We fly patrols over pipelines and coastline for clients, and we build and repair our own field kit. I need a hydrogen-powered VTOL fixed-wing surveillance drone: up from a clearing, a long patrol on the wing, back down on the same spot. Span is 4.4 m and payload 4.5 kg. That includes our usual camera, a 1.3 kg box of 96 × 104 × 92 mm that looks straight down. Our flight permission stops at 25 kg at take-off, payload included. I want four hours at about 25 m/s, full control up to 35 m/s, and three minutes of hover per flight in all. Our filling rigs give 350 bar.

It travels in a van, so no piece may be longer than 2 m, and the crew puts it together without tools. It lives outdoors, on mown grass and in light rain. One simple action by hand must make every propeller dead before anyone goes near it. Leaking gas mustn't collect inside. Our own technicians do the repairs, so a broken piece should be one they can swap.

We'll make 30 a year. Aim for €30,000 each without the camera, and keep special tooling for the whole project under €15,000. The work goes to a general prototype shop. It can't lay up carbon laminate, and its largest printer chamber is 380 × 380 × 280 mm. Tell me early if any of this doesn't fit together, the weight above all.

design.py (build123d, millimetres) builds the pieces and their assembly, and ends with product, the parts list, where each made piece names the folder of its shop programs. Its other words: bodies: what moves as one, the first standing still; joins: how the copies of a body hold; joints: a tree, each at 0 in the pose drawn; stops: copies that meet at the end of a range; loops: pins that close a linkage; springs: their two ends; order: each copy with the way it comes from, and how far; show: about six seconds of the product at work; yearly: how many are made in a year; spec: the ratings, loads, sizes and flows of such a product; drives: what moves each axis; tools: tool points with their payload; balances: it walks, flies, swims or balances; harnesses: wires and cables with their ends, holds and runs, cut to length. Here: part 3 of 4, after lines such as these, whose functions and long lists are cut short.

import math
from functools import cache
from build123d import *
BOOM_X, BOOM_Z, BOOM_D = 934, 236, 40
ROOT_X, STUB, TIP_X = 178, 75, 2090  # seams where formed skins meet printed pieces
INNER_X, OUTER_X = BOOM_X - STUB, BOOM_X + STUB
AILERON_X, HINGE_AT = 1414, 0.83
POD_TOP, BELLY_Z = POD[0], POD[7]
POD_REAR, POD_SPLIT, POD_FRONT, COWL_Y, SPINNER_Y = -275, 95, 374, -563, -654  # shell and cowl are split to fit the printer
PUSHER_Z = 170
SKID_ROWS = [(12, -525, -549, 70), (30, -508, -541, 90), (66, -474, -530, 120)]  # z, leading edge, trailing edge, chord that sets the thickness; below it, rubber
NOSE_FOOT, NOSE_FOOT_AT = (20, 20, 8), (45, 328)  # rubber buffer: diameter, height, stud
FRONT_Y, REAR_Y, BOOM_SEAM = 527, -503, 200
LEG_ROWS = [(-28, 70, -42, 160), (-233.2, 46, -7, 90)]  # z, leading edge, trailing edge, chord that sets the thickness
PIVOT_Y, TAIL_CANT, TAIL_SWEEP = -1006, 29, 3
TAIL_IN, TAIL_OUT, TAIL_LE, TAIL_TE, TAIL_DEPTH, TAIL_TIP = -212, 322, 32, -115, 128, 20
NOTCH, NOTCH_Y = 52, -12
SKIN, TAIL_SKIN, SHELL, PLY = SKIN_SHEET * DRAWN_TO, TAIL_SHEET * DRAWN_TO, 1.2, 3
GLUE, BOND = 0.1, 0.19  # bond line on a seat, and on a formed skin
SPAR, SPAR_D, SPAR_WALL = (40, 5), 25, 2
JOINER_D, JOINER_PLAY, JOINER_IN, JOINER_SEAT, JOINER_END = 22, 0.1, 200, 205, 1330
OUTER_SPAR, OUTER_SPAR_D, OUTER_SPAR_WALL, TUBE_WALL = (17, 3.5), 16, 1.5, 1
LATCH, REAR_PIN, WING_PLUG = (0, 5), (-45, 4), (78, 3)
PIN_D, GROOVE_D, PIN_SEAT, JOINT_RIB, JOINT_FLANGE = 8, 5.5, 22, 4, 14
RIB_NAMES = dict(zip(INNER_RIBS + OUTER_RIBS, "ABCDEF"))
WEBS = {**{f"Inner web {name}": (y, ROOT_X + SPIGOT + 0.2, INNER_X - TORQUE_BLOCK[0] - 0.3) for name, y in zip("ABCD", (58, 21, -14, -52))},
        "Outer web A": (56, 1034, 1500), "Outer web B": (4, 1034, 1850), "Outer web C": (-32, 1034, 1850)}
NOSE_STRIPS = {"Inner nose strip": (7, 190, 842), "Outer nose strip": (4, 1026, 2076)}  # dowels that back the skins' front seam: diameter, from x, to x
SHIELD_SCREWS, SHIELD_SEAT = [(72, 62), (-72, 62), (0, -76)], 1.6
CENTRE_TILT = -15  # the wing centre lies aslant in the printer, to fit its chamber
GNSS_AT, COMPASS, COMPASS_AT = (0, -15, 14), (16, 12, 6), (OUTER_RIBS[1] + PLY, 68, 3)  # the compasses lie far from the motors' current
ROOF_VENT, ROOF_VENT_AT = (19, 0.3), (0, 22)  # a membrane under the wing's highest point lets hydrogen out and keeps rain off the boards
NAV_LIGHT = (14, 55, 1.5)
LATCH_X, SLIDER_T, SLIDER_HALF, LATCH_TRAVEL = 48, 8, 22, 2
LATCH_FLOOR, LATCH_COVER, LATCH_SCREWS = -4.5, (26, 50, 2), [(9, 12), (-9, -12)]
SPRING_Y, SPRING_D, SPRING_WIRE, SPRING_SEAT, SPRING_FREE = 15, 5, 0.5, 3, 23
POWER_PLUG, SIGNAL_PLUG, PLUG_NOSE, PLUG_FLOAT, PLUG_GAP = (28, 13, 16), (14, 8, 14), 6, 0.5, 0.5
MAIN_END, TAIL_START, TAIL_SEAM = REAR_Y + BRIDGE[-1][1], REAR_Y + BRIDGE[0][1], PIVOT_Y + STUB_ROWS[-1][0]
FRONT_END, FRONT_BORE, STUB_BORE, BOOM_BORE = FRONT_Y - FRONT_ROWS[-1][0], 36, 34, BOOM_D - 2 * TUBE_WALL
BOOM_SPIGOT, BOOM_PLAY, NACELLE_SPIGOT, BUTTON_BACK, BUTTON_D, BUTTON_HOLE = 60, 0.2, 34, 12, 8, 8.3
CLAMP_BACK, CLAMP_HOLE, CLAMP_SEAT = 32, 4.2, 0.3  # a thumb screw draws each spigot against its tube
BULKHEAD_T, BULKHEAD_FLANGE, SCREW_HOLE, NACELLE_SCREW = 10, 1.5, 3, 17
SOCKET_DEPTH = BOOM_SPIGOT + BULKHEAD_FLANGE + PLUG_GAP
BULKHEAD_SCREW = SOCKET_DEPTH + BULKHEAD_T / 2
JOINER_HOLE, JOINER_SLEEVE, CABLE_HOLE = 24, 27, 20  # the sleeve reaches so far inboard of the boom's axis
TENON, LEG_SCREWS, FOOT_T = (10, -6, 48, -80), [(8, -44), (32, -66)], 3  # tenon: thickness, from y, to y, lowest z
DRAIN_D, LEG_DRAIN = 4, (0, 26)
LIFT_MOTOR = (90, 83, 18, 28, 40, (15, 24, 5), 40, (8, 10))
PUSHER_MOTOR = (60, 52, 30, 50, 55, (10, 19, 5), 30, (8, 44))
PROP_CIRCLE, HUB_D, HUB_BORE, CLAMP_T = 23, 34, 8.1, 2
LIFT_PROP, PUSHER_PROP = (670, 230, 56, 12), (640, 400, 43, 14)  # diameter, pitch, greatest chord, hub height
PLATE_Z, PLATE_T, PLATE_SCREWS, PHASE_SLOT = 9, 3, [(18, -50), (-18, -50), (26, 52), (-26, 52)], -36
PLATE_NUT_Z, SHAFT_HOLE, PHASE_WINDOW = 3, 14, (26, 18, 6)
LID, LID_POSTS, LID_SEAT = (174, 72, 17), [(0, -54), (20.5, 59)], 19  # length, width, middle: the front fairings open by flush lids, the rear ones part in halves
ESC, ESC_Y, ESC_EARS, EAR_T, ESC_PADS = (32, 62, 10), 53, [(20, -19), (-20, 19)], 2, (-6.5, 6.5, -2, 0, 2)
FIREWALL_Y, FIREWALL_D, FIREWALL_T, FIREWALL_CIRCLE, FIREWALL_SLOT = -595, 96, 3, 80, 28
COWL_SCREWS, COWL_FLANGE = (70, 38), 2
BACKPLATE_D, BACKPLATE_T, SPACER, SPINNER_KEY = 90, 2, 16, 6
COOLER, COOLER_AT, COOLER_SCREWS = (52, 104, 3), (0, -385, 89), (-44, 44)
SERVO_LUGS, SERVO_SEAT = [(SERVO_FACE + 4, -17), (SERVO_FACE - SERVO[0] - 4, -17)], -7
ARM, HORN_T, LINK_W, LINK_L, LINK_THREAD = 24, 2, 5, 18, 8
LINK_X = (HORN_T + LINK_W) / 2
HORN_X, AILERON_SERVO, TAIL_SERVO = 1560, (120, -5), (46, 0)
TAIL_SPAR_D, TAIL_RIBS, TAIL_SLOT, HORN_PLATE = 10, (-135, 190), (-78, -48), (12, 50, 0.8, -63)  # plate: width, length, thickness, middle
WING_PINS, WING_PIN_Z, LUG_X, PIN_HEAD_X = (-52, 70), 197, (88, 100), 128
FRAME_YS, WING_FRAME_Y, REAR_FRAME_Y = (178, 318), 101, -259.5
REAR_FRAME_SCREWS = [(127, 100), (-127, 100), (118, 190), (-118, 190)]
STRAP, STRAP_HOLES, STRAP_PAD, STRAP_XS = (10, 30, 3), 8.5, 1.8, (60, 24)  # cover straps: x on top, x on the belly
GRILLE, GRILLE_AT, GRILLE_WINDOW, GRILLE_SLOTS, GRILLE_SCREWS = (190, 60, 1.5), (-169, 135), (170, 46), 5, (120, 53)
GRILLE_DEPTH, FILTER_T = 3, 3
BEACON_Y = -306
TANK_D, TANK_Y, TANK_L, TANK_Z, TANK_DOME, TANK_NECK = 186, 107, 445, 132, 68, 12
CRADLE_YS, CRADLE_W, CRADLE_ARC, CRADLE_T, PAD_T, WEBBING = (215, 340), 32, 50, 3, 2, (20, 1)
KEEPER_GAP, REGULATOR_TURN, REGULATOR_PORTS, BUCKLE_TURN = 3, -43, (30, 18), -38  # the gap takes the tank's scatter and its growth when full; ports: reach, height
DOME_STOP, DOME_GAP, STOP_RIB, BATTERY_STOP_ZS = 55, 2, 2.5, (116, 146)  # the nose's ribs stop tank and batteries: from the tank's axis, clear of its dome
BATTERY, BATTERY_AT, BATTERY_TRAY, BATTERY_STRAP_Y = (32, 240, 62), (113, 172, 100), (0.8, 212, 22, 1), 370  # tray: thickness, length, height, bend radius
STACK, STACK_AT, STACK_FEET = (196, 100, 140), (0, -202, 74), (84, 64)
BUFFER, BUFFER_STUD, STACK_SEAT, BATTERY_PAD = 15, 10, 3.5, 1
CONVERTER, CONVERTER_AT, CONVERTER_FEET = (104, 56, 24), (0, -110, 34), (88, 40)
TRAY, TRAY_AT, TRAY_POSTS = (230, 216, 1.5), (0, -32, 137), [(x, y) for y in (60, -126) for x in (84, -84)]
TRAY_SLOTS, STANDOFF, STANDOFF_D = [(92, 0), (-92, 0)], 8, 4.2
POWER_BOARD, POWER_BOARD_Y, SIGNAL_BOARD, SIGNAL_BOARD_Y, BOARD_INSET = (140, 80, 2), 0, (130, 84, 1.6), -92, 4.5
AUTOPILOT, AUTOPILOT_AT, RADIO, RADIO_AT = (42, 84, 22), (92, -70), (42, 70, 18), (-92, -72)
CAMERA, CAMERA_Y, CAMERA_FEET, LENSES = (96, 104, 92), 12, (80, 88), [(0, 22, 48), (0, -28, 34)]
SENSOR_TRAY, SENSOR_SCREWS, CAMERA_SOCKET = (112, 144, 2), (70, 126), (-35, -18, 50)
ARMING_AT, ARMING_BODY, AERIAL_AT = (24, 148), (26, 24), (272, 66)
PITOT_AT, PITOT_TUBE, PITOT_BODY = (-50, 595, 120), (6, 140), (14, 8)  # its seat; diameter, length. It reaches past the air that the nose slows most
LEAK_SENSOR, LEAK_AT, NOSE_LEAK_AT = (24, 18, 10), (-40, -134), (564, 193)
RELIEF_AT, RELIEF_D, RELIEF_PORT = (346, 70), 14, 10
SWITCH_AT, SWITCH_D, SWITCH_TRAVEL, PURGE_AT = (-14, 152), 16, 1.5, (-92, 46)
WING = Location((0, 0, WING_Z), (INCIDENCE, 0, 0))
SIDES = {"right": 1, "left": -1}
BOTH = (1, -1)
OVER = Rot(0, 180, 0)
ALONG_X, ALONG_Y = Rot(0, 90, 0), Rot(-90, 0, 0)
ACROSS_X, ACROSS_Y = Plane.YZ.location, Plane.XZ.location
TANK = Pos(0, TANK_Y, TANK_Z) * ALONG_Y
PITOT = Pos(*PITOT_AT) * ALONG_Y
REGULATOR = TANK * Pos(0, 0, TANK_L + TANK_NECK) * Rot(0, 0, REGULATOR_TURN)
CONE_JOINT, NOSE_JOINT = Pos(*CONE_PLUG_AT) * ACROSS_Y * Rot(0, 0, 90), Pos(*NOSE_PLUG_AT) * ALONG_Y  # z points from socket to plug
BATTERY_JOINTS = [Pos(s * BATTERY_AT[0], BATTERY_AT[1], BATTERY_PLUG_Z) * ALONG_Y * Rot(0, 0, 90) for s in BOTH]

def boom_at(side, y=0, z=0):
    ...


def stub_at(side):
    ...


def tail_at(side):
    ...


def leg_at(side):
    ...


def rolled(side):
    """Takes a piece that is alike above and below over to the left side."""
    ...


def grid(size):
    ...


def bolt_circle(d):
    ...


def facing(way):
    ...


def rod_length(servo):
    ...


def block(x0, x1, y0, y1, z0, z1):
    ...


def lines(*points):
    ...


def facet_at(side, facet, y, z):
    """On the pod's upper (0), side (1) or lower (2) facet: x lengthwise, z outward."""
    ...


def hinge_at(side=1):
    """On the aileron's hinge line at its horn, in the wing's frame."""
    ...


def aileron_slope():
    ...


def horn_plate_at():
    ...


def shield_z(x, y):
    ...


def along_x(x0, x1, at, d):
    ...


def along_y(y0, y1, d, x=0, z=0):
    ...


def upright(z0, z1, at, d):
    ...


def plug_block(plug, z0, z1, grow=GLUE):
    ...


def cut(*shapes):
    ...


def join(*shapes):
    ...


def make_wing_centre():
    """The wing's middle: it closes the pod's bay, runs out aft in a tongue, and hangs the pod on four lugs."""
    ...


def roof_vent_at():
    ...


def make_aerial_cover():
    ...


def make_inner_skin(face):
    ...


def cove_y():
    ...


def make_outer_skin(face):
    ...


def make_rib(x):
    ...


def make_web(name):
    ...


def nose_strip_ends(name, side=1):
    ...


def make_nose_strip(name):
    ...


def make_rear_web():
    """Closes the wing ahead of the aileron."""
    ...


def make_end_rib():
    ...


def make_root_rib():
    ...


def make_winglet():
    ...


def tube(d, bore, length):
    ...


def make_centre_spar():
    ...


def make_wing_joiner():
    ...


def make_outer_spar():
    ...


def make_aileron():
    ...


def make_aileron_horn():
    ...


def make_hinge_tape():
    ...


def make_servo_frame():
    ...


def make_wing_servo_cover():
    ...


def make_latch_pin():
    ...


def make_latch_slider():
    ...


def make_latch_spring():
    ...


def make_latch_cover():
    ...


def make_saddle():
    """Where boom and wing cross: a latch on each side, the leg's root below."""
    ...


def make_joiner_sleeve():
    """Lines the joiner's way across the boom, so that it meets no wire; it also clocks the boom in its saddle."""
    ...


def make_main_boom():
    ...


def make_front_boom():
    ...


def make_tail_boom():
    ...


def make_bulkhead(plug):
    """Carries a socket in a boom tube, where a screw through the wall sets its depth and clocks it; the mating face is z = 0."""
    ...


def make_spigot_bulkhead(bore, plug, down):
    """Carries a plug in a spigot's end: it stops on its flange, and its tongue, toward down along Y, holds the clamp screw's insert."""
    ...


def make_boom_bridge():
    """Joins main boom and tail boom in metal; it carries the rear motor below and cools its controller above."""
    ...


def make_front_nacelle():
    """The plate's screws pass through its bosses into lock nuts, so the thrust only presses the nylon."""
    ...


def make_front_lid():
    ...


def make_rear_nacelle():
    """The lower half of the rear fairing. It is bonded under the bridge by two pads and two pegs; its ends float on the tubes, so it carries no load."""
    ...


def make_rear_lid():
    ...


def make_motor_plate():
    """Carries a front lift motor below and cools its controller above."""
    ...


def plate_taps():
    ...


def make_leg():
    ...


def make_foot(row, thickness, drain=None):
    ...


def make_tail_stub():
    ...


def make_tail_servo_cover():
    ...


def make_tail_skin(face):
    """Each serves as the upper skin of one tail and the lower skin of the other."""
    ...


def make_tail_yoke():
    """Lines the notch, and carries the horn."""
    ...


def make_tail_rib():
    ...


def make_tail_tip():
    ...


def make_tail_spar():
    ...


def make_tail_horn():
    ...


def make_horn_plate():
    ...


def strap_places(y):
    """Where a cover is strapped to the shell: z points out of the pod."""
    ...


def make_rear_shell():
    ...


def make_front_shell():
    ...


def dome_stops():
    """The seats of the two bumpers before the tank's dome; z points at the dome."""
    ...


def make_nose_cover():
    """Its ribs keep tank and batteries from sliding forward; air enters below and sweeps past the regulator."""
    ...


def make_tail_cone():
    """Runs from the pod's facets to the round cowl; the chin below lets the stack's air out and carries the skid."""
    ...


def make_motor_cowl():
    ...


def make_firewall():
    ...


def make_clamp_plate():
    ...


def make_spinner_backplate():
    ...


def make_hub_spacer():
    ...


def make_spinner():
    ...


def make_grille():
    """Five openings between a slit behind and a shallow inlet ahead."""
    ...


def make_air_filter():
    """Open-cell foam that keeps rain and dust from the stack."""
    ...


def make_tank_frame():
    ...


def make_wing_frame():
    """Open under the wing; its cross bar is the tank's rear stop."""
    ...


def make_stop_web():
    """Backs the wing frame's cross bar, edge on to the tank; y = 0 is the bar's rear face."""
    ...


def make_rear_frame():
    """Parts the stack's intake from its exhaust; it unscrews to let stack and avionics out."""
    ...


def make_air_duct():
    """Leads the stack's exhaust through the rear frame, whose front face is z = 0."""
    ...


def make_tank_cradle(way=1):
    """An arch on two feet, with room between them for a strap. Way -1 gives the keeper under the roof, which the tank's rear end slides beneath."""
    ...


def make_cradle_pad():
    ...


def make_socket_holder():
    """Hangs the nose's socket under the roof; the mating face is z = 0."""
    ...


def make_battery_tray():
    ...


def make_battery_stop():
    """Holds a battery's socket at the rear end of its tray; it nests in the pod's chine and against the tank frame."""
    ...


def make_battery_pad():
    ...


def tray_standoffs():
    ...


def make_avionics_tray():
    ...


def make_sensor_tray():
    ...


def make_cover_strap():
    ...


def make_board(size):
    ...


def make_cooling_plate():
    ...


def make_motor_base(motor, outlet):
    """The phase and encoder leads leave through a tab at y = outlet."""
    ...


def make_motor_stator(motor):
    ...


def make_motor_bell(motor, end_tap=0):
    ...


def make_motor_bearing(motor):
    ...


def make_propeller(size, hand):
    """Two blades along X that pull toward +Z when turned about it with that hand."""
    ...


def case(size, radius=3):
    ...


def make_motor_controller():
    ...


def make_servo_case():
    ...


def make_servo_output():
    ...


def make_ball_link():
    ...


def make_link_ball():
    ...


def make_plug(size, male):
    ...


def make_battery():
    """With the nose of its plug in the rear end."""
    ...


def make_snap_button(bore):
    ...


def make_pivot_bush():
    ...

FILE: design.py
def make_hydrogen_tank():
    r = TANK_D / 2
    with BuildPart() as tank:
        with BuildSketch(Plane.XZ):
            with Locations((0, TANK_DOME), (0, TANK_L - TANK_DOME)):
                Ellipse(r, TANK_DOME)
            with Locations((0, TANK_L / 2)):
                Rectangle(TANK_D, TANK_L - 2 * TANK_DOME)
            with Locations((0, TANK_L)):
                Rectangle(30, 2 * TANK_NECK)
            Rectangle(TANK_D, 600, align=Align.MIN, mode=Mode.INTERSECT)
        revolve()
        cut(upright(TANK_L - 6, TANK_L + TANK_NECK, (0, 0), 18))  # neck thread M18 x 1.5
    return tank.part


def make_regulator():
    reach, height = REGULATOR_PORTS
    with BuildPart() as regulator:
        add(upright(0, 35, (0, 0), 40))
        chamfer(regulator.edges().sort_by(Axis.Z)[-1], 2)
        join(upright(-16, 0, (0, 0), 18), along_x(-32, 30, (0, 12), 12), along_y(-reach, reach, 8, 0, height))  # neck; valve and coupling; fill and relief ports
    return regulator.part


def make_fuel_cell():
    width, depth, height = STACK
    with BuildPart() as stack:
        add(case(STACK, 6))
        cut(*(block(x - 2, x + 2, depth / 2 - 3, depth, 48, height - 30) for x in range(-84, 85, 8)))  # cathode air channels
        for x in (-47, 47):
            cut(along_y(-depth / 2, -depth / 2 + 12, 86, x, height / 2))
            join(along_y(-depth / 2 + 2, -depth / 2 + 12, 34, x, height / 2), *(Pos(x, -depth / 2, height / 2) * Rot(0, a, 0) * block(-44, 44, 2, 12, -1, 1) for a in (30, 90, 150)))
        cut(*(upright(0, 11, at, 4) for at in grid(STACK_FEET)))
    return stack.part


def make_converter():
    with BuildPart() as converter:
        add(case(CONVERTER))
        cut(*(block(x - 1.5, x + 1.5, -40, 40, CONVERTER[2] - 6, 40) for x in range(-24, 25, 6)), *(upright(0, 7, at, 3) for at in grid(CONVERTER_FEET)))
    return converter.part


def make_camera():
    with BuildPart() as camera:
        add(case(CAMERA, 6))
        for x, y, d in LENSES:
            join(upright(-5, 0, (x, y), d))
            cut(upright(-5, -3, (x, y), d - 6))
        cut(*(upright(0, 7, at, 3) for at in grid(CAMERA_FEET)), Pos(*CAMERA_SOCKET) * block(-20, 14, -18, 18, 0, 50))  # its plug stands on a ledge, and passes the hatch
    return camera.part


def make_rubber_mount():
    with BuildPart() as mount:
        join(upright(0, BUFFER, (0, 0), BUFFER), upright(-BUFFER_STUD, BUFFER + BUFFER_STUD, (0, 0), 4))
    return mount.part


def make_tank_strap():
    def loop(grow):
        tank, cradle = TANK_D / 2 + grow, TANK_D / 2 + PAD_T + CRADLE_T + grow
        leave = CRADLE_ARC + 1 + math.degrees(math.acos(tank / cradle))
        under, over = Edge.make_circle(cradle, start_angle=-91 - CRADLE_ARC, end_angle=CRADLE_ARC - 89), Edge.make_circle(tank, start_angle=leave - 90, end_angle=270 - leave)
        return Wire([under, *lines(under @ 1, over @ 0), over, *lines(over @ 1, under @ 0)])
    with BuildPart() as strap:
        extrude(Face(loop(WEBBING[1]), [loop(0)]), WEBBING[0] / 2, both=True)
        join(Rot(0, 0, BUCKLE_TURN) * block(-12, 12, TANK_D / 2 + 0.1, TANK_D / 2 + 9, -12, 12))  # the buckle lies in the roof's corner, where fingers have room
    return strap.part


def make_battery_strap():
    t, _, rim, _ = BATTERY_TRAY
    half, tray, top = BATTERY[0] / 2, BATTERY[0] / 2 + 0.5 + t, BATTERY[2] + BATTERY_PAD
    right = [(tray - 1, -t), (tray, 1 - t), (tray, rim), (half, rim + 6), (half, top - 1), (half - 1, top)]
    inside = right + [(-x, z) for x, z in right[::-1]]
    with BuildPart() as strap:
        with BuildSketch():
            Polygon(*inside, align=None)
            offset(amount=WEBBING[1])
            Polygon(*inside, align=None, mode=Mode.SUBTRACT)
        extrude(amount=WEBBING[0] / 2, both=True)
    return strap.part


def turned(*profile):
    with BuildPart() as piece:
        with BuildSketch(Plane.XZ):
            Polygon((0, profile[0][1]), *profile, (0, profile[-1][1]), align=None)
        revolve()
    return piece.part


def make_pitot_probe():
    (d, length), (body_d, body) = PITOT_TUBE, PITOT_BODY
    return turned((body_d / 2, -body), (body_d / 2, 0), (d / 2, 0), (d / 2, length - d), (1, length))


def make_beacon():
    with BuildPart() as beacon:
        with BuildSketch():
            SlotOverall(44, 16, rotation=90)
        extrude(amount=5)
        fillet(beacon.edges().group_by(Axis.Z)[-1], 3.5)
        join(upright(-6, 0, (0, 0), 8))
    return beacon.part


def make_arming_socket():
    with BuildPart() as socket:
        join(case((ARMING_BODY[0] + 8, ARMING_BODY[1] + 8, 2)), plug_block(ARMING_BODY, -14, 0, 0))
        cut(plug_block(ARMING_BODY, -8, 2, -2))
    return socket.part


def make_arming_plug():
    with BuildPart() as plug:
        join(case((*ARMING_BODY, 10)), plug_block(ARMING_BODY, -10, 0, -1.99))
    return plug.part


def make_switch_body():
    with BuildPart() as body:
        add(turned((SWITCH_D / 2, -18), (SWITCH_D / 2, 0), (9.5, 0), (9.5, 1), (8.5, 2)))
        cut(upright(-3, 2, (0, 0), 12.1), upright(-5, -3 + SWITCH_TRAVEL, (0, 0), 13.6))
    return body.part


def make_switch_plunger():
    """Latched in: on."""
    return turned((6.7, -5), (6.7, -3), (6, -3), (6, 2 - SWITCH_TRAVEL))


def make_purge_outlet():
    with BuildPart() as outlet:
        add(turned((5, -14), (5, 0), (7, 0), (7, 2)))
        Hole(1.25)
    return outlet.part


def make_relief_outlet():
    """A bulkhead elbow; the hose screws into its side."""
    r, deep = RELIEF_D / 2, RELIEF_PORT + 6
    with BuildPart() as outlet:
        add(turned((r, -deep), (r, 0), (r + 5, 0), (r + 5, 2), (r - 1, 3)))
        cut(upright(-RELIEF_PORT - 3.5, 3, (0, 0), 8), along_x(0, r, (0, -RELIEF_PORT), 6))
    return outlet.part


def make_nut(d, locking=0):
    """ISO 4032, or ISO 10511 with the height of its nylon collar."""
    flats, high = {2: 4, 3: 5.5, 4: 7}[d], 0.8 * d
    with BuildPart() as nut:
        with BuildSketch():
            RegularPolygon(flats / 2, 6, major_radius=False, rotation=30)
        extrude(amount=high)
        if locking:
            join(turned((0.47 * flats, high), (0.4 * flats, high + locking)))
        Hole(d / 2)
    return nut.part


def make_screw(name):
    """ISO 4762, ISO 7380, pan-head tapping and low knurled thumb screws."""
    kind, d, length = name
    head, high, key = {"cap": (1.7 * d + 0.4, d, d - 0.5), "button": (1.9 * d, 0.55 * d, d / 2 + 0.5), "tapping": (1.9 * d, 0.83 * d, 0), "thumb": (4 * d, 0.8 * d, 0)}[kind]
    crown = {"cap": [(head / 2, high * 0.9), (head * 0.45, high)], "thumb": [(head / 2, high - 0.5), (head / 2 - 0.5, high)]}.get(kind, [(head / 2, high * 0.2), (head * 0.42, high * 0.62), (head * 0.26, high)])
    tip = [(d * 0.1, -length), (d / 2, 0.8 * d - length)] if kind == "tapping" else [(d * 0.39, -length), (d / 2, 0.12 * d - length)]
    with BuildPart() as screw:
        add(turned(*tip, (d / 2, 0), (head / 2, 0), *crown))
        if kind != "thumb":
            with BuildSketch(Plane.XY.offset(high)):
                if key:
                    RegularPolygon(key / 2, 6, major_radius=False)
                else:
                    Rectangle(d, 0.5)
                    Rectangle(0.5, d)
            extrude(amount=-0.55 * high, mode=Mode.SUBTRACT)
    return screw.part


def make_insert(d, length):
    with BuildPart() as insert:
        add(upright(-length, 0, (0, 0), d + 1))
        Hole(d / 2)
    return insert.part


def make_navigation_light():
    return turned((3.5, -9), (3.5, 4), (2.8, 6), (1.2, 7.2))


def make_pushrod(servo):
    return turned((1.2, -rod_length(servo)), (1.5, 0.3 - rod_length(servo)), (1.5, 0))


# ---------------------------------------------------------------- places
STATIONS = {f"{end} {name}": boom_at(s, y) * Rot(0, 0, turn) for name, s in SIDES.items() for end, y, turn in (("front", FRONT_Y, 180), ("rear", REAR_Y, 0))}
LIFT = list(STATIONS.values())
HANDS = (1, -1, -1, 1)
LIFT_MOTORS = [at * Pos(0, 0, PLATE_Z) * OVER for at in LIFT]
LIFT_HUBS = [at * Pos(0, 0, PLATE_Z - LIFT_MOTOR[4] - LIFT_PROP[3]) * Rot(0, 0, 90) for at in LIFT]
PLATES = [at * Pos(0, 0, PLATE_Z + PLATE_T) for at in LIFT]
PUSHER = Pos(0, FIREWALL_Y - FIREWALL_T, PUSHER_Z) * ACROSS_Y
PUSHER_HUB = PUSHER * Pos(0, 0, PUSHER_MOTOR[4] + BACKPLATE_T + SPACER + PUSHER_PROP[3]) * OVER
COOLER_TOP = Pos(*COOLER_AT) * Pos(0, 0, COOLER[2])
CONTROLLERS = [at * Pos(0, ESC_Y, 0) for at in PLATES] + [COOLER_TOP]
# hinge, the servo from it, side
CONTROLS = {**{f"aileron {name}": (WING * hinge_at(s), AILERON_SERVO, s) for name, s in SIDES.items()}, **{f"tail {name}": (tail_at(s), TAIL_SERVO, s) for name, s in SIDES.items()}}
SERVOS = [(at * Pos(0, *servo), s) for at, servo, s in CONTROLS.values()]
RODS = [(at * Pos(s * LINK_X, 0, -ARM) * Rot(math.degrees(math.atan2(servo[1], servo[0])), 0, 0), math.hypot(*servo), s) for at, servo, s in CONTROLS.values()]
LINKS = [end for at, length, _ in RODS for end in (at, at * Pos(0, length, 0) * Rot(180, 0, 0))]
LINK_SCREWS = [at * Pos(way * LINK_W / 2, y, 0) * facing(way) for at, length, s in RODS for y, way in ((0, s), (length, -s))]
AILERONS = {s: WING * hinge_at(s) * Rot(aileron_slope(), 0, 0) for s in BOTH}
JOINTS = [(s * BOOM_X, s * out) for s in BOTH for out in (-1, 1)]  # the boom, and the way from it to the wing panel
LATCHES = [WING * Pos(x + way * LATCH_X, 0, LATCH_FLOOR) for x, way in JOINTS]
STRAPS = strap_places(POD_REAR) + strap_places(POD_FRONT)
STRAP_WAYS = [1] * 4 + [-1] * 4  # toward the shell
STACK_MOUNTS = [Pos(*STACK_AT) * Pos(*at) * OVER for at in grid(STACK_FEET)]
TRAY_MOUNTS = [Pos(*at, TRAY_AT[2] - BUFFER) for at in TRAY_POSTS]
TRAY_TOP, BOARD_Z = TRAY_AT[2] + TRAY[2], TRAY_AT[2] + STANDOFF
SENSOR = Pos(0, CAMERA_Y, BELLY_Z)
CRADLES = [Pos(0, y, TANK_Z) * ACROSS_Y for y in CRADLE_YS]
KEEPER = Pos(0, 0, KEEPER_GAP) * CRADLES[0] * Rot(0, 0, 180)
SWITCH, PURGE, RELIEF = facet_at(-1, 1, *SWITCH_AT), facet_at(1, 2, *PURGE_AT), facet_at(1, 2, *RELIEF_AT)
NOSE_FEET, NOSE_LEAK = [Pos(s * NOSE_FOOT_AT[0], NOSE_FOOT_AT[1], NOSE_FOOT[1]) * OVER for s in BOTH], Pos(-STOP_RIB / 2, *NOSE_LEAK_AT) * facing(-1)

COMPASSES = [WING * Pos(s * COMPASS_AT[0], *COMPASS_AT[1:]) * facing(s) for s in BOTH]
TAILS = [tail_at(s) * rolled(s) for s in BOTH]
# the mating faces of the plugs at the field joints: z points from socket to plug
INNER_JOINTS, OUTER_JOINTS = ([WING * Pos(s * x, *WING_PLUG) * facing(s) for s in BOTH] for x in (INNER_X, OUTER_X))
FRONT_JOINTS = [boom_at(s, BOOM_SEAM - SOCKET_DEPTH) * ALONG_Y for s in BOTH]
TAIL_JOINTS = [stub_at(s) * Pos(0, TAIL_SEAM - PIVOT_Y + SOCKET_DEPTH, 0) * ACROSS_Y for s in BOTH]
FRONT_PLUGS, TAIL_PLUGS = ([at * Pos(0, 0, PLUG_GAP) for at in sockets] for sockets in (FRONT_JOINTS, TAIL_JOINTS))  # the booms' shoulders meet first
POWER_JOINTS, SIGNAL_JOINTS = INNER_JOINTS + FRONT_JOINTS + [CONE_JOINT], OUTER_JOINTS + TAIL_JOINTS + [NOSE_JOINT]
POWER_PLUGS, SIGNAL_PLUGS = INNER_JOINTS + FRONT_PLUGS + [CONE_JOINT], OUTER_JOINTS + TAIL_PLUGS + [NOSE_JOINT]
# under the mouths of the main booms and tail booms: y runs into the tube, z out through its wall
MOUTHS = [boom_at(s, BOOM_SEAM) * Rot(180, 0, 0) for s in BOTH] + [stub_at(s) * Pos(0, TAIL_SEAM - PIVOT_Y, 0) * OVER for s in BOTH]

if __name__ == "__main__":
    ribs = {name: (x, make_rib(x)) for x, name in RIB_NAMES.items()}
    rib_pair = lambda name, shift=0: [WING * Pos(s * (ribs[name][0] + shift) - PLY * (s < 0), 0, 0) * ACROSS_X * ribs[name][1] for s in BOTH]
    copies = lambda piece, places: [at * piece for at in places]
    web_pair = lambda name: copies(make_web(name), [WING * Pos(0, WEBS[name][0], 0) * ACROSS_Y * rolled(s) for s in BOTH])
    strip_pair = lambda name: copies(make_nose_strip(name), [WING * Plane(a, z_dir=b - a).location for a, b in (nose_strip_ends(name, s) for s in BOTH)])
    screw = cache(lambda *name: make_screw(name))
    assembly = Compound(children=[
        make_rear_shell(),  # Rear shell-1
        make_front_shell(),  # Front shell-1
        make_nose_cover(),  # Nose cover-1
        make_tail_cone(),  # Tail cone-1
        make_motor_cowl(),  # Motor cowl-1
        Pos(0, REAR_FRAME_Y + PLY, 0) * ACROSS_Y * make_rear_frame(),  # Rear frame-1
        *copies(screw("tapping", 2.9, 9.5), [Pos(x, REAR_FRAME_Y, z) * ACROSS_Y for x, z in REAR_FRAME_SCREWS]),  # Frame screw
        Pos(0, WING_FRAME_Y + PLY, 0) * ACROSS_Y * make_wing_frame(),  # Wing frame-1
        Pos(0, WING_FRAME_Y, TANK_Z - PLY / 2) * make_stop_web(),  # Stop web-1
        *copies(make_tank_frame(), [Pos(0, y + PLY, 0) * ACROSS_Y for y in (*FRAME_YS, FRAME_YS[1] - PLY)]),  # Tank frame
        *copies(make_cover_strap(), [at * Pos(0, 0, -SHELL - STRAP[2]) for at in STRAPS]),  # Cover strap
        *copies(screw("thumb", 3, 6), [at * Pos(0, to * way * STRAP_HOLES, STRAP_PAD) for to in BOTH for at, way in zip(STRAPS, STRAP_WAYS)]),  # Cover screw
        *copies(make_grille(), [facet_at(s, 1, *GRILLE_AT) for s in BOTH]),  # Grille
        *copies(make_air_filter(), [facet_at(s, 1, *GRILLE_AT) * Pos(0, 0, -GRILLE_DEPTH - FILTER_T) for s in BOTH]),  # Air filter
        *copies(screw("tapping", 2.2, 6.5), [facet_at(s, 1, *GRILLE_AT) * Pos(*at, GRILLE[2]) for s in BOTH for at in grid(GRILLE_SCREWS)]),  # Grille screw
        *copies(make_tank_cradle(), CRADLES),  # Tank cradle
        KEEPER * make_tank_cradle(-1),  # Tank keeper-1
        *copies(make_cradle_pad(), CRADLES + [KEEPER]),  # Cradle pad
        CRADLES[1] * make_tank_strap(),  # Tank strap-1
        NOSE_JOINT * make_socket_holder(),  # Socket holder-1
        PURGE * make_purge_outlet(),  # Purge outlet-1
        RELIEF * make_relief_outlet(),  # Relief outlet-1
        *copies(turned((4.5, -3), (5, 0)), [Pos(0, WING_FRAME_Y + PLY, TANK_Z) * ACROSS_Y, *(at * OVER for at in dome_stops())]),  # Tank stop
        TANK * make_hydrogen_tank(),  # Hydrogen tank-1
        REGULATOR * make_regulator(),  # Regulator-1
        *copies(make_battery_tray(), [Pos(s * BATTERY_AT[0], *BATTERY_AT[1:]) for s in BOTH]),  # Battery tray
        *copies(make_battery(), [Pos(s * BATTERY_AT[0], BATTERY_AT[1] + BATTERY[1] / 2, BATTERY_AT[2] + BATTERY_PAD) for s in BOTH]),  # Hover battery
        make_battery_stop(1),  # Battery stop right-1
        make_battery_stop(-1),  # Battery stop left-1
        *copies(make_plug(POWER_PLUG, False), BATTERY_JOINTS),  # Battery socket
        *copies(make_battery_pad(), [Pos(s * BATTERY_AT[0], *BATTERY_AT[1:]) for s in BOTH]),  # Battery pad
        *copies(make_battery_strap(), [Pos(s * BATTERY_AT[0], BATTERY_STRAP_Y, BATTERY_AT[2]) * ACROSS_Y for s in BOTH]),  # Battery strap
        Pos(*STACK_AT) * make_fuel_cell(),  # Fuel cell-1
        Pos(0, REAR_FRAME_Y + PLY, STACK_AT[2] + STACK[2] / 2) * ACROSS_Y * make_air_duct(),  # Air duct-1
        *copies(make_rubber_mount(), STACK_MOUNTS + TRAY_MOUNTS),  # Rubber mount
        *copies(make_nut(4, 1.8), [at * Pos(0, 0, BUFFER + STACK_SEAT) for at in STACK_MOUNTS] + [Pos(*at, TRAY_TOP) for at in TRAY_POSTS]),  # Mount nut
        Pos(*CONVERTER_AT) * make_converter(),  # Boost converter-1
        *copies(screw("button", 3, 10), [Pos(x, CONVERTER_AT[1] + y, BELLY_Z) * OVER for x, y in grid(CONVERTER_FEET)]),  # Converter screw
        Pos(0, 0, TRAY_AT[2]) * make_avionics_tray(),  # Avionics tray-1
        *copies(make_insert(4, 6), TRAY_MOUNTS + [PUSHER * Pos(*at, -FIREWALL_T) for at in bolt_circle(FIREWALL_CIRCLE)]),  # Insert M4
        *copies(tube(STANDOFF_D, 3, STANDOFF), [Pos(*at, TRAY_AT[2]) for at in tray_standoffs()]),  # Standoff
        Pos(0, POWER_BOARD_Y, BOARD_Z) * make_board(POWER_BOARD),  # Power board-1
        Pos(0, SIGNAL_BOARD_Y, BOARD_Z) * make_board(SIGNAL_BOARD),  # Signal board-1
        *copies(screw("button", 3, 6), [Pos(*at, BOARD_Z + (POWER_BOARD, SIGNAL_BOARD)[k // 4][2]) for k, at in enumerate(tray_standoffs())]),  # Board screw
        Pos(*AUTOPILOT_AT, TRAY_TOP) * case(AUTOPILOT),  # Autopilot-1
        Pos(*RADIO_AT, TRAY_TOP) * case(RADIO),  # Radio-1
        *copies(turned((5, -8), (5, 0), (8, 0), (8, 3), (4.5, 6), (3.5, 40), (2, 42)), [facet_at(s, 2, *AERIAL_AT) for s in BOTH]),  # Aerial
        PITOT * make_pitot_probe(),  # Pitot probe-1
        *copies(case(LEAK_SENSOR), [Pos(*LEAK_AT, POD_TOP - SHELL) * OVER, NOSE_LEAK]),  # Leak sensor
        Pos(0, BEACON_Y, POD_TOP) * make_beacon(),  # Beacon-1
        facet_at(-1, 1, *ARMING_AT) * make_arming_socket(),  # Arming socket-1
        facet_at(-1, 1, *ARMING_AT) * Pos(0, 0, 2) * make_arming_plug(),  # Arming plug-1
        SWITCH * make_switch_body(),  # Master switch-1
        SWITCH * make_switch_plunger(),  # Switch plunger-1
        SENSOR * Pos(0, 0, -SENSOR_TRAY[2]) * make_sensor_tray(),  # Sensor tray-1
        SENSOR * make_camera(),  # Camera-1
        *copies(screw("button", 3, 6), [SENSOR * Pos(*at, -SENSOR_TRAY[2]) * OVER for at in grid(CAMERA_FEET)]),  # Camera screw
        *copies(screw("thumb", 3, 6), [SENSOR * Pos(*at, -SENSOR_TRAY[2]) * OVER for at in grid(SENSOR_SCREWS)]),  # Hatch screw
        *copies(make_insert(3, 5.7), [SENSOR * Pos(*at) * OVER for at in grid(SENSOR_SCREWS)]),  # Insert M3

        Pos(*COOLER_AT) * make_cooling_plate(),  # Cooling plate-1
        *copies(screw("button", 3, 6), [Pos(*COOLER_AT) * Pos(0, y, -3) * OVER for y in COOLER_SCREWS]),  # Cooler screw
        PUSHER * Pos(0, 0, -FIREWALL_T) * make_firewall(),  # Firewall-1
        *copies(screw("button", 4, 8), [PUSHER * Pos(*at) for at in bolt_circle(FIREWALL_CIRCLE)]),  # Firewall screw
        *copies(screw("button", 3, 5), [PUSHER * Pos(*at, COWL_FLANGE) for at in grid(COWL_SCREWS)]),  # Cowl screw
        PUSHER * make_motor_base(PUSHER_MOTOR, -FIREWALL_SLOT),  # Pusher motor base-1
        PUSHER * make_motor_stator(PUSHER_MOTOR),  # Pusher motor stator-1
        *copies(make_motor_bearing(PUSHER_MOTOR), [PUSHER * Pos(0, 0, z) for z in (1, PUSHER_MOTOR[3] - 8)]),  # Pusher motor bearing
        PUSHER * make_motor_bell(PUSHER_MOTOR, 9),  # Pusher motor rotor-1
        PUSHER * Pos(0, 0, PUSHER_MOTOR[4]) * make_spinner_backplate(),  # Spinner backplate-1
        PUSHER * Pos(0, 0, PUSHER_MOTOR[4] + BACKPLATE_T) * make_hub_spacer(),  # Hub spacer-1
        PUSHER_HUB * make_propeller(PUSHER_PROP, 1),  # Pusher propeller-1
        *copies(screw("cap", 3, 40), [PUSHER_HUB * OVER * Pos(*at, CLAMP_T) for at in bolt_circle(PROP_CIRCLE)]),  # Hub screw
        Pos(0, SPINNER_Y, PUSHER_Z) * ACROSS_Y * make_spinner(),  # Spinner-1
        PUSHER * Pos(0, 0, PUSHER_MOTOR[4] + PUSHER_MOTOR[7][1] + 4) * screw("button", 3, 10),  # Spinner screw-1

        WING * Rot(-CENTRE_TILT, 0, 0) * make_wing_centre(),  # Wing centre-1
        *copies(make_insert(5, 8), [Pos(s * (LUG_X[1] - 0.2), y, WING_PIN_Z) * facing(s) for s in BOTH for y in WING_PINS] + NOSE_FEET),  # Insert M5
        *copies(screw("thumb", 5, 35), [Pos(s * PIN_HEAD_X, y, WING_PIN_Z) * facing(s) for s in BOTH for y in WING_PINS]),  # Wing screw
        WING * make_aerial_cover(),  # Aerial cover-1
        WING * roof_vent_at() * turned((ROOF_VENT[0] / 2, -ROOF_VENT[1]), (ROOF_VENT[0] / 2, 0)),  # Roof vent-1
        *copies(screw("tapping", 2.2, 6.5), [WING * Pos(*at, shield_z(*at) - SHIELD_SEAT) for at in SHIELD_SCREWS]),  # Aerial cover screw
        WING * Pos(*GNSS_AT) * turned((24, 0), (24, 10), (19, 14)),  # GNSS receiver-1
        WING * Pos(1 - INNER_X, *SPAR) * ALONG_X * make_centre_spar(),  # Centre spar-1
        WING * make_inner_skin(1, 1),  # Inner upper skin right-1
        WING * make_inner_skin(1, -1),  # Inner lower skin right-1
        WING * make_inner_skin(-1, 1),  # Inner upper skin left-1
        WING * make_inner_skin(-1, -1),  # Inner lower skin left-1
        *rib_pair("A"),  # Rib A
        *rib_pair("B"),  # Rib B
        *web_pair("Inner web A"),  # Inner web A
        *web_pair("Inner web B"),  # Inner web B
        *web_pair("Inner web C"),  # Inner web C
        *web_pair("Inner web D"),  # Inner web D
        *strip_pair("Inner nose strip"),  # Inner nose strip
        WING * make_end_rib(1),  # End rib right-1
        WING * make_end_rib(-1),  # End rib left-1
        *copies(make_latch_pin(), [WING * Pos(x + way * (STUB + GLUE), *LATCH) * facing(-way) for x, way in JOINTS]),  # Latch pin
        *copies(turned((3.2, 0), (4, 0.8), (4, 39.2), (3.2, 40)), [WING * Pos(x + way * (STUB + PIN_SEAT), *REAR_PIN) * facing(-way) for x, way in JOINTS]),  # Rear pin

        WING * make_outer_skin(1, 1),  # Outer upper skin right-1
        WING * make_outer_skin(1, -1),  # Outer lower skin right-1
        WING * make_outer_skin(-1, 1),  # Outer upper skin left-1
        WING * make_outer_skin(-1, -1),  # Outer lower skin left-1
        *copies(make_wing_joiner(), [WING * Pos(s * (INNER_X - JOINER_IN), *SPAR) * facing(s) for s in BOTH]),  # Wing joiner
        *copies(make_outer_spar(), [WING * Pos(s * (OUTER_X + 0.5), *OUTER_SPAR) * facing(s) for s in BOTH]),  # Outer spar
        WING * make_root_rib(1),  # Root rib right-1
        WING * make_root_rib(-1),  # Root rib left-1
        *rib_pair("C"),  # Rib C
        *(rib_pair("D") + rib_pair("D", -PLY)),  # Rib D
        *rib_pair("E"),  # Rib E
        *rib_pair("F"),  # Rib F
        *web_pair("Outer web A"),  # Outer web A
        *web_pair("Outer web B"),  # Outer web B
        *web_pair("Outer web C"),  # Outer web C
        *strip_pair("Outer nose strip"),  # Outer nose strip
        *copies(case(COMPASS), COMPASSES),  # Compass
        *copies(make_rear_web(), [WING * Pos(0, cove_y() + PLY * (s > 0), 0) * ACROSS_Y * rolled(s) for s in BOTH]),  # Rear web
        WING * Pos(TIP_X, 0, 0) * make_winglet(1),  # Winglet right-1
        WING * Pos(-TIP_X, 0, 0) * make_winglet(-1),  # Winglet left-1
        WING * Pos(TIP_X + NAV_LIGHT[0], *NAV_LIGHT[1:]) * ALONG_Y * make_navigation_light(),  # Green light-1
        WING * Pos(-TIP_X - NAV_LIGHT[0], *NAV_LIGHT[1:]) * ALONG_Y * make_navigation_light(),  # Red light-1
        AILERONS[1] * make_aileron(1),  # Aileron right-1
        AILERONS[-1] * make_aileron(-1),  # Aileron left-1
        *copies(make_hinge_tape(), [AILERONS[s] * Pos(s * ((AILERON_X + TIP_X) / 2 - HORN_X), 0, 0) for s in BOTH]),  # Hinge tape
        *copies(make_aileron_horn(), [WING * hinge_at(s) * Pos(-HORN_T / 2, 0, 0) * ACROSS_X for s in BOTH]),  # Aileron horn
        WING * make_servo_frame(1),  # Servo frame right-1
        WING * make_servo_frame(-1),  # Servo frame left-1
        WING * make_wing_servo_cover(1),  # Wing servo cover right-1
        WING * make_wing_servo_cover(-1),  # Wing servo cover left-1
        *copies(make_servo_case(), [at * rolled(s) for at, s in SERVOS]),  # Servo case
        *copies(make_servo_output(), [at * Rot(0, 0, 90 - 90 * s) for at, s in SERVOS]),  # Servo output
        *copies(screw("tapping", 2.2, 13), [at * Pos(s * x, y, SERVO_SEAT) * OVER for at, s in SERVOS for x, y in SERVO_LUGS]),  # Servo screw
        *copies(make_ball_link(), LINKS),  # Ball link
        *copies(make_link_ball(), LINKS),  # Link ball
        *copies(make_nut(3), [at * Pos(0, LINK_L, 0) * ALONG_Y for at in LINKS]),  # Jam nut
        *copies(screw("cap", 2, 10), LINK_SCREWS),  # Link screw
        *copies(make_nut(2, 0.6), [at * Pos(0, 0, -LINK_W - HORN_T) * OVER for at in LINK_SCREWS]),  # Link nut
        *copies(make_pushrod(AILERON_SERVO), [at * Pos(0, LINK_L - LINK_THREAD, 0) * ACROSS_Y for at, _, _ in RODS[:2]]),  # Aileron pushrod
        *copies(make_pushrod(TAIL_SERVO), [at * Pos(0, LINK_L - LINK_THREAD, 0) * ACROSS_Y for at, _, _ in RODS[2:]]),  # Tail pushrod

        boom_at(1) * make_saddle(1),  # Saddle right-1
        boom_at(-1) * make_saddle(-1),  # Saddle left-1
        *copies(make_latch_slider(), [at * Pos(-SLIDER_T / 2, 0, -LATCH_FLOOR) * ACROSS_X for at in LATCHES]),  # Latch slider
        *copies(make_latch_spring(), [at * Pos(0, s * SPRING_Y, 0) for at in LATCHES for s in BOTH]),  # Latch spring
        *copies(make_latch_cover(), LATCHES),  # Latch cover
        *copies(screw("tapping", 2.2, 6.5), [at * Pos(*p, -LATCH_COVER[2]) * OVER for at in LATCHES for p in LATCH_SCREWS]),  # Latch screw
        *copies(make_main_boom(), [boom_at(s) for s in BOTH]),  # Main boom
        *copies(make_joiner_sleeve(), [WING * Pos(s * (BOOM_X - JOINER_SLEEVE), *SPAR) * facing(s) for s in BOTH]),  # Joiner sleeve
        *copies(make_boom_bridge(), LIFT[1::2]),  # Boom bridge
        *copies(make_front_boom(), [boom_at(s, BOOM_SEAM) for s in BOTH]),  # Front boom
        *copies(make_tail_boom(), [stub_at(s) * Pos(0, TAIL_SEAM - PIVOT_Y, 0) for s in BOTH]),  # Tail boom
        *copies(make_snap_button(FRONT_BORE), [boom_at(s, BOOM_SEAM - BUTTON_BACK) * Rot(0, 0, -90) for s in BOTH]),  # Boom button
        *copies(make_snap_button(STUB_BORE), [stub_at(s) * Pos(0, TAIL_SEAM - PIVOT_Y + BUTTON_BACK, 0) * OVER * Rot(0, 0, 90) for s in BOTH]),  # Tail button
        *copies(make_bulkhead(POWER_PLUG), FRONT_JOINTS),  # Main bulkhead
        *copies(make_spigot_bulkhead(FRONT_BORE, POWER_PLUG, 1), [at * OVER for at in FRONT_PLUGS]),  # Front bulkhead
        *copies(make_bulkhead(SIGNAL_PLUG), TAIL_JOINTS),  # Tail bulkhead
        *copies(make_spigot_bulkhead(STUB_BORE, SIGNAL_PLUG, -1), [at * OVER for at in TAIL_PLUGS]),  # Stub bulkhead
        *copies(screw("tapping", 2.9, 9.5), [at * Pos(0, BULKHEAD_SCREW, BOOM_D / 2) for at in MOUTHS]),  # Bulkhead screw
        *copies(make_insert(4, 6), [at * Pos(0, CLAMP_BACK, bore / 2 - CLAMP_SEAT) for at, bore in zip(MOUTHS, [FRONT_BORE] * 2 + [STUB_BORE] * 2)]),  # Clamp insert
        *copies(screw("thumb", 4, 8), [at * Pos(0, CLAMP_BACK, BOOM_D / 2) for at in MOUTHS]),  # Clamp screw
        *copies(screw("tapping", 2.9, 9.5), [boom_at(s, FRONT_END - NACELLE_SCREW, -BOOM_D / 2) * OVER for s in BOTH]),  # Nacelle screw
        *copies(make_plug(POWER_PLUG, False), POWER_JOINTS),  # Power socket
        *copies(make_plug(POWER_PLUG, True), [at * OVER for at in POWER_PLUGS]),  # Power plug
        *copies(make_plug(SIGNAL_PLUG, False), SIGNAL_JOINTS),  # Signal socket
        *copies(make_plug(SIGNAL_PLUG, True), [at * OVER for at in SIGNAL_PLUGS]),  # Signal plug
        *copies(make_leg(), [leg_at(s) for s in BOTH]),  # Landing leg
        *copies(screw("tapping", 2.9, 13), [leg_at(s) * Pos(8, *at) * ACROSS_X for s in BOTH for at in LEG_SCREWS]),  # Leg screw
        *copies(make_foot(LEG_ROWS[-1], FOOT_T, LEG_DRAIN), [leg_at(s) * Pos(0, 0, LEG_ROWS[-1][0] - FOOT_T) for s in BOTH]),  # Leg foot
        make_foot(SKID_ROWS[0], SKID_ROWS[0][0]),  # Skid foot-1
        *copies(turned((2.5, -NOSE_FOOT[2]), (2.5, 0), (NOSE_FOOT[0] / 2, 0), (NOSE_FOOT[0] / 2, NOSE_FOOT[1])), NOSE_FEET),  # Nose foot
        *copies(make_front_nacelle(), LIFT[::2]),  # Front nacelle
        *copies(make_rear_nacelle(), LIFT[1::2]),  # Rear nacelle
        *copies(make_front_lid(), LIFT[::2]),  # Front lid
        *copies(make_rear_lid(), LIFT[1::2]),  # Rear lid
        *copies(screw("button", 3, 10), [at * Pos(*p, LID_SEAT) for at in LIFT for p in LID_POSTS]),  # Lid screw
        *copies(make_motor_plate(), [at * Pos(0, 0, PLATE_Z) for at in LIFT[::2]]),  # Motor plate
        *copies(screw("button", 3, 16), [at * Pos(*p) for at in PLATES[::2] for p in PLATE_SCREWS]),  # Plate screw
        *copies(make_nut(3, 1.5), [at * Pos(*p, PLATE_NUT_Z) * OVER for at in LIFT[::2] for p in PLATE_SCREWS]),  # Plate nut
        *copies(make_motor_base(LIFT_MOTOR, PHASE_SLOT), LIFT_MOTORS),  # Lift motor base
        *copies(make_motor_stator(LIFT_MOTOR), LIFT_MOTORS),  # Lift motor stator
        *copies(make_motor_bearing(LIFT_MOTOR), [at * Pos(0, 0, z) for at in LIFT_MOTORS for z in (1, LIFT_MOTOR[3] - 8)]),  # Lift motor bearing
        *copies(make_motor_bell(LIFT_MOTOR), LIFT_MOTORS),  # Lift motor rotor
        *copies(screw("button", 4, 8), [at * Pos(*p) for at in PLATES for p in bolt_circle(LIFT_MOTOR[6])] + [PUSHER * OVER * Pos(*p, FIREWALL_T) for p in bolt_circle(PUSHER_MOTOR[6])]),  # Motor screw
        *copies(make_motor_controller(), CONTROLLERS),  # Motor controller
        *copies(screw("button", 3, 5), [at * Pos(*p, EAR_T) for at in CONTROLLERS for p in ESC_EARS]),  # Controller screw
        *copies(make_propeller(LIFT_PROP, 1), [at for at, hand in zip(LIFT_HUBS, HANDS) if hand > 0]),  # Lift propeller CCW
        *copies(make_propeller(LIFT_PROP, -1), [at for at, hand in zip(LIFT_HUBS, HANDS) if hand < 0]),  # Lift propeller CW
        *copies(make_clamp_plate(), [at * OVER for at in LIFT_HUBS + [PUSHER_HUB]]),  # Clamp plate
        *copies(screw("cap", 3, 20), [at * OVER * Pos(*p, CLAMP_T) for at in LIFT_HUBS for p in bolt_circle(PROP_CIRCLE)]),  # Propeller screw

        tail_at(1) * make_tail_stub(1),  # Tail stub right-1
        tail_at(-1) * make_tail_stub(-1),  # Tail stub left-1
        tail_at(1) * make_tail_servo_cover(1),  # Tail servo cover right-1
        tail_at(-1) * make_tail_servo_cover(-1),  # Tail servo cover left-1
        *copies(make_pivot_bush(), [at * Pos(way * (NOTCH - 1.2), 0, 0) * facing(way) for at in TAILS for way in BOTH]),  # Pivot bush
        *copies(make_tail_spar(), [at * Pos(TAIL_IN, 0, 0) * ALONG_X for at in TAILS]),  # Tail spar
        *copies(make_tail_yoke(), TAILS),  # Tail yoke
        *copies(make_tail_rib(), [at * Pos(x, 0, 0) * ACROSS_X for at in TAILS for x in TAIL_RIBS[::-1]]),  # Tail rib
        *copies(make_tail_skin(1), TAILS),  # Tail skin A
        *copies(make_tail_skin(-1), TAILS),  # Tail skin B
        *copies(make_tail_tip(), [at * Pos(x, 0, 0) * rolled(way) for at in TAILS for x, way in ((TAIL_OUT, 1), (TAIL_IN, -1))]),  # Tail tip
        *copies(make_tail_horn(), [tail_at(s) * Pos(-HORN_T / 2, 0, 0) * ACROSS_X for s in BOTH]),  # Tail horn
        *copies(make_horn_plate(), [tail_at(s) * horn_plate_at() for s in BOTH]),  # Horn plate
    ])


# ---------------------------------------------------------------- the product
def spot(at, *point):
    return [round(v, 3) for v in (at * Pos(*(point or (0, 0, 0)))).position]


def way(at, *vector):
    return [round(v, 6) for v in (at * Pos(*(vector or (0, 0, 1)))).position - at.position]


def some(name, first, count=1):
    return [f"{name}-{first + k}" for k in range(count)]


def thread(d, start, end, male=False):
    return {"male": male, "d": d, "pitch": {2: 0.4, 3: 0.5, 4: 0.7, 5: 0.8, 18: 1.5}[d], "from": list(start), "to": list(end)}


def tapped(d, places, z0, z1):
    return [thread(d, (*at, z0), (*at, z1)) for at in places]


def made(names, material, finish, **more):
    return {name: {"folder": name.lower().replace(" ", "_"), "material": material, "finish": finish, **more} for name in names}


def sided(*names):
    return [f"{name} {side}" for name in names for side in SIDES]


def unit(name, material, finish, grams, **more):
    return {"bought": name, "material": material, "finish": finish, "grams": grams, **more}


def thumb_screw(d, length, grams):
    return unit(f"knurled thumb screw DIN 653 M{d} x {length}, nylon locking patch", "stainless steel 304", "stainless steel", grams, threads=[thread(d, (0, 0, 0), (0, 0, -length), True)])


def motor_pieces(kind, name, motor, grams, more_threads=()):
    return {f"{kind} motor base": unit(name, "aluminium 7075", "black anodised", grams[0], threads=tapped(4, bolt_circle(motor[6]), 0, 5)),
            f"{kind} motor stator": unit(name, "copper on silicon steel", "copper", grams[1]),
            f"{kind} motor bearing": unit(name, "stainless steel 420", "stainless steel", grams[2]),
            f"{kind} motor rotor": unit(name, "aluminium and steel", "black anodised", grams[3], threads=[*tapped(3, bolt_circle(PROP_CIRCLE), motor[4], motor[4] - 7), *more_threads])}


CHARCOAL, GRAPHITE, SILVER = "#2b3033 paint", "#353535 paint", "#9a9a9a paint"
SERVO_NAME = "digital wing servo 35 x 35 x 12, CAN with switchable terminator, 7.4 V, 1.5 N m, steel gears 300:1, magnetic encoder, IP54"
SWITCH_NAME, LINK_NAME = "latching push switch 16 mm, 60 V DC 5 A, IP67", "ball link M3, bore 2"
SHAFT_END = PUSHER_MOTOR[4] + PUSHER_MOTOR[7][1]
pieces = {
    **made(["Rear shell", "Front shell", "Wing centre", "Front nacelle", "Rear nacelle", "Front lid", "Rear lid", "Landing leg", "Tail tip", "Latch cover",
            *sided("Winglet", "Saddle", "Tail stub", "Wing servo cover", "Tail servo cover")], "PA12", CHARCOAL),
    **made(["Nose cover", "Tail cone", "Motor cowl", "Spinner"], "PA12", GRAPHITE),
    **made(["Aerial cover"], "PA12", "#3e4348 paint"),
    **made(["Grille"], "PA12", SILVER),
    **made(["Tank cradle", "Tank keeper", "Socket holder", "Air duct", "Tail yoke", "Main bulkhead", "Front bulkhead", "Tail bulkhead", "Stub bulkhead", "Joiner sleeve",
            *sided("End rib", "Root rib", "Servo frame", "Battery stop")], "PA12", "dark grey plastic"),
    **made([*sided("Inner upper skin", "Inner lower skin", "Outer upper skin", "Outer lower skin"), "Tail skin A", "Tail skin B"], "PC", CHARCOAL),
    **made([*(f"Rib {name}" for name in RIB_NAMES.values()), "Rear web", "Tail rib", "Rear frame", "Wing frame", "Stop web", "Tank frame"], "plywood", "plywood"),
    **made(sided("Aileron"), "spruce", CHARCOAL),
    **made([*WEBS, *NOSE_STRIPS], "spruce", "spruce"),
    **made(["Centre spar", "Wing joiner", "Outer spar", "Tail spar"], "aluminium 7075-T6", "black anodised"),
    **made(["Main boom", "Front boom", "Tail boom"], "aluminium 7075-T6", CHARCOAL),
    **made(["Latch slider"], "aluminium 7075-T6", "#d8d23c anodised"),

    **made(["Firewall"], "aluminium 6061-T6", "black anodised", threads=tapped(3, grid(COWL_SCREWS), 0, FIREWALL_T)),
    **made(["Clamp plate", "Spinner backplate", "Hub spacer", "Sensor tray"], "aluminium 6061-T6", "black anodised"),
    **made(["Motor plate"], "aluminium 6061-T6", "anodised aluminium", threads=tapped(3, plate_taps(), 0, PLATE_T)),
    **made(["Boom bridge"], "aluminium 6061-T6", "anodised aluminium", threads=tapped(3, plate_taps(), PLATE_Z, PLATE_Z + PLATE_T)),
    **made(["Cooling plate"], "aluminium 6061-T6", "anodised aluminium", threads=tapped(3, [(0, y) for y in COOLER_SCREWS] + ESC_EARS, 0, COOLER[2])),
    **made(["Cover strap"], "aluminium 6061-T6", "anodised aluminium", threads=tapped(3, [(0, s * STRAP_HOLES) for s in BOTH], 0, STRAP[2])),
    **made(["Aileron horn", "Tail horn"], "aluminium 7075-T6", "black anodised", threads=tapped(2, [(0, -ARM)], 0, HORN_T)),
    **made(["Battery tray"], "PC", "dark grey plastic"),
    **made(["Avionics tray", "Horn plate"], "aluminium 5052-H32", "anodised aluminium"),
    **made(["Latch pin"], "stainless steel 303", "stainless steel"),
    **made(["Latch spring"], "stainless steel 304", "stainless steel"),
    **made(["Air filter"], "foam", "black foam"),  # reticulated polyurethane
    **made(["Cradle pad", "Battery pad", "Leg foot", "Skid foot"], "rubber EPDM", "black rubber"),
    **made(["Hinge tape"], "fabric", "#2b3033 fabric", flexible=True),  # aramid cloth
    **made(["Power board", "Signal board"], "FR4", "green plastic"),
    **motor_pieces("Lift", "brushless outrunner motor 8318, 140 KV, 50 V, 2000 W, fan in the bell, with magnetic encoder for parking", LIFT_MOTOR, (55, 215, 7, 136)),
    **motor_pieces("Pusher", "brushless outrunner motor 5230, 140 KV, 50 V, 1500 W, with magnetic encoder for parking", PUSHER_MOTOR, (40, 215, 5, 125), tapped(3, [(0, 0)], SHAFT_END, SHAFT_END - 9)),
    "Lift propeller CCW": unit("carbon propeller 26 x 9, CCW", "carbon fibre", "#1d1d1d plastic", 70),
    "Lift propeller CW": unit("carbon propeller 26 x 9, CW", "carbon fibre", "#1d1d1d plastic", 70),
    "Pusher propeller": unit("carbon propeller 25 x 16", "carbon fibre", "#303030 plastic", 85),
    "Motor controller": unit("brushless motor controller 60 A, 12S, CAN with switchable terminator, with current limit and propeller parking", "aluminium", "black anodised", 55),
    "Servo case": unit(SERVO_NAME, "aluminium", "red anodised", 35),
    "Servo output": unit(SERVO_NAME, "aluminium", "black anodised", 3, threads=[thread(2, (LINK_X + LINK_W / 2, 0, -ARM), (LINK_X + LINK_W / 2 + HORN_T, 0, -ARM))]),
    "Ball link": unit(LINK_NAME, "PA6", "black plastic", 0.4, threads=[thread(3, (0, LINK_L, 0), (0, LINK_L - LINK_THREAD - 2, 0))]),
    "Link ball": unit(LINK_NAME, "stainless steel 304", "stainless steel", 0.6),
    "Hydrogen tank": unit("type IV hydrogen cylinder 9 L, 350 bar, neck M18 x 1.5", "carbon fibre", "black plastic", 4200, threads=tapped(18, [(0, 0)], TANK_L + TANK_NECK, TANK_L - 6)),
    "Regulator": unit("hydrogen regulator 350 to 0.55 bar with shut-off valve, relief device, pressure sensor, fill port and quick coupling", "aluminium", "blue anodised", 280,
                      threads=[thread(18, (0, 0, 0), (0, 0, -16), True)]),
    "Fuel cell": unit("air-cooled PEM fuel cell module 800 W, 24 V, with two fans, controller and 12 to 60 V start-up input", "aluminium", "grey anodised", 960, threads=tapped(4, grid(STACK_FEET), 0, 11)),
    "Boost converter": unit("DC converter 24 V to 50 V, 800 W, with charge limit and ideal diode", "aluminium", "black anodised", 290, threads=tapped(3, grid(CONVERTER_FEET), 0, 7)),
    "Hover battery": unit("LiPo battery 12S 44.4 V 3.3 Ah with 70 A fuse, protection, balancer, thermistor and shrouded blind-mate plug", "lithium polymer", "#27407a plastic", 1000),
    "Camera": unit("EO/IR wide-area surveillance camera, 12 to 60 V, 25 W, Ethernet", "aluminium", "dark grey paint", 1300, threads=tapped(3, grid(CAMERA_FEET), 0, 7)),
    "Autopilot": unit("autopilot with three IMUs, barometer and two CAN buses, 5 V, two supply inputs", "aluminium", "orange anodised", 80),
    "Radio": unit("mesh radio 2.4 GHz, 2 x 2 MIMO, 12 to 60 V, 8 W", "aluminium", "black anodised", 75),
    "GNSS receiver": unit("GNSS receiver with antenna, CAN, 5 V", "ABS", "black plastic", 36),
    "Compass": unit("magnetometer, CAN, 5 to 12 V, potted", "ABS", "black plastic", 3),
    "Roof vent": unit("self-adhesive ePTFE membrane vent 19 mm", "polyester", "white plastic", 0.1),
    "Aerial": unit("stub antenna 2.4 GHz with coax lead", "ASA", "black plastic", 12),
    "Pitot probe": unit("pitot probe with airspeed sensor, CAN, 5 V", "aluminium", "black anodised", 12),
    "Leak sensor": unit("hydrogen leak sensor, CAN, 5 V", "ABS", "white plastic", 6),
    "Beacon": unit("LED beacon blue, 5 V 1 W", "PC", "#6fa6c4 plastic", 6),
    "Green light": unit("LED navigation light green, 7.4 V 0.5 W", "PC", "#19d98a plastic", 2),
    "Red light": unit("LED navigation light red, 7.4 V 0.5 W", "PC", "#e0202c plastic", 2),
    "Master switch": unit(SWITCH_NAME, "aluminium", "black anodised", 8),
    "Switch plunger": unit(SWITCH_NAME, "aluminium", "black anodised", 1.5),
    "Purge outlet": unit("bulkhead push-in fitting for 4 mm hose", "PBT", "black plastic", 2),
    "Relief outlet": unit("bulkhead elbow for DN6 hose, 250 bar, with blow-off cap", "stainless steel 316", "stainless steel", 20),
    "Arming socket": unit("anti-spark panel socket, 4 poles, 120 A each", "PA6", "black plastic", 23),
    "Arming plug": unit("arming plug with two loops, 120 A each", "PA6", "red plastic", 23),
    "Battery socket": unit("floating blind-mate socket, anti-spark, 2 x 120 A", "PA6", "yellow plastic", 12),
    "Power socket": unit("floating blind-mate socket, 4 x 60 A and 8 x 5 A", "PA6", "yellow plastic", 13),
    "Power plug": unit("floating blind-mate plug, 4 x 60 A and 8 x 5 A", "PA6", "yellow plastic", 14),
    "Signal socket": unit("floating blind-mate socket, 4 x 5 A", "PA6", "black plastic", 2),
    "Signal plug": unit("floating blind-mate plug, 4 x 5 A", "PA6", "black plastic", 2),
    "Boom button": unit("tube snap button 8 mm, single, for 36 mm bore", "spring steel", "zinc steel", 7, flexible=True),
    "Tail button": unit("tube snap button 8 mm, single, for 34 mm bore", "spring steel", "zinc steel", 7, flexible=True),
    "Pivot bush": unit("flanged plain bush 10 x 12 x 12, flange 15, plastic", "filled pa6 with solid lubricant", "dark grey plastic", 0.7),
    "Rubber mount": unit("rubber buffer mount 15 x 15 M4, two studs of 10 mm", "rubber", "black rubber", 7.6,
                         threads=[thread(4, (0, 0, 0), (0, 0, -BUFFER_STUD), True), thread(4, (0, 0, BUFFER), (0, 0, BUFFER + BUFFER_STUD), True)]),
    "Nose foot": unit("rubber buffer 20 x 20 M5, one stud of 8 mm, 45 Shore A", "rubber", "black rubber", 12, threads=[thread(5, (0, 0, 0), (0, 0, -NOSE_FOOT[2]), True)]),
    "Tank strap": unit("cam-buckle strap 20 x 750", "fabric", "red fabric", 28, flexible=True),
    "Battery strap": unit("hook-and-loop strap 20 x 250", "fabric", "red fabric", 4, flexible=True),
    "Cover screw": thumb_screw(3, 6, 2.3), "Hatch screw": thumb_screw(3, 6, 2.3), "Wing screw": thumb_screw(5, 35, 14), "Clamp screw": thumb_screw(4, 8, 5.6),
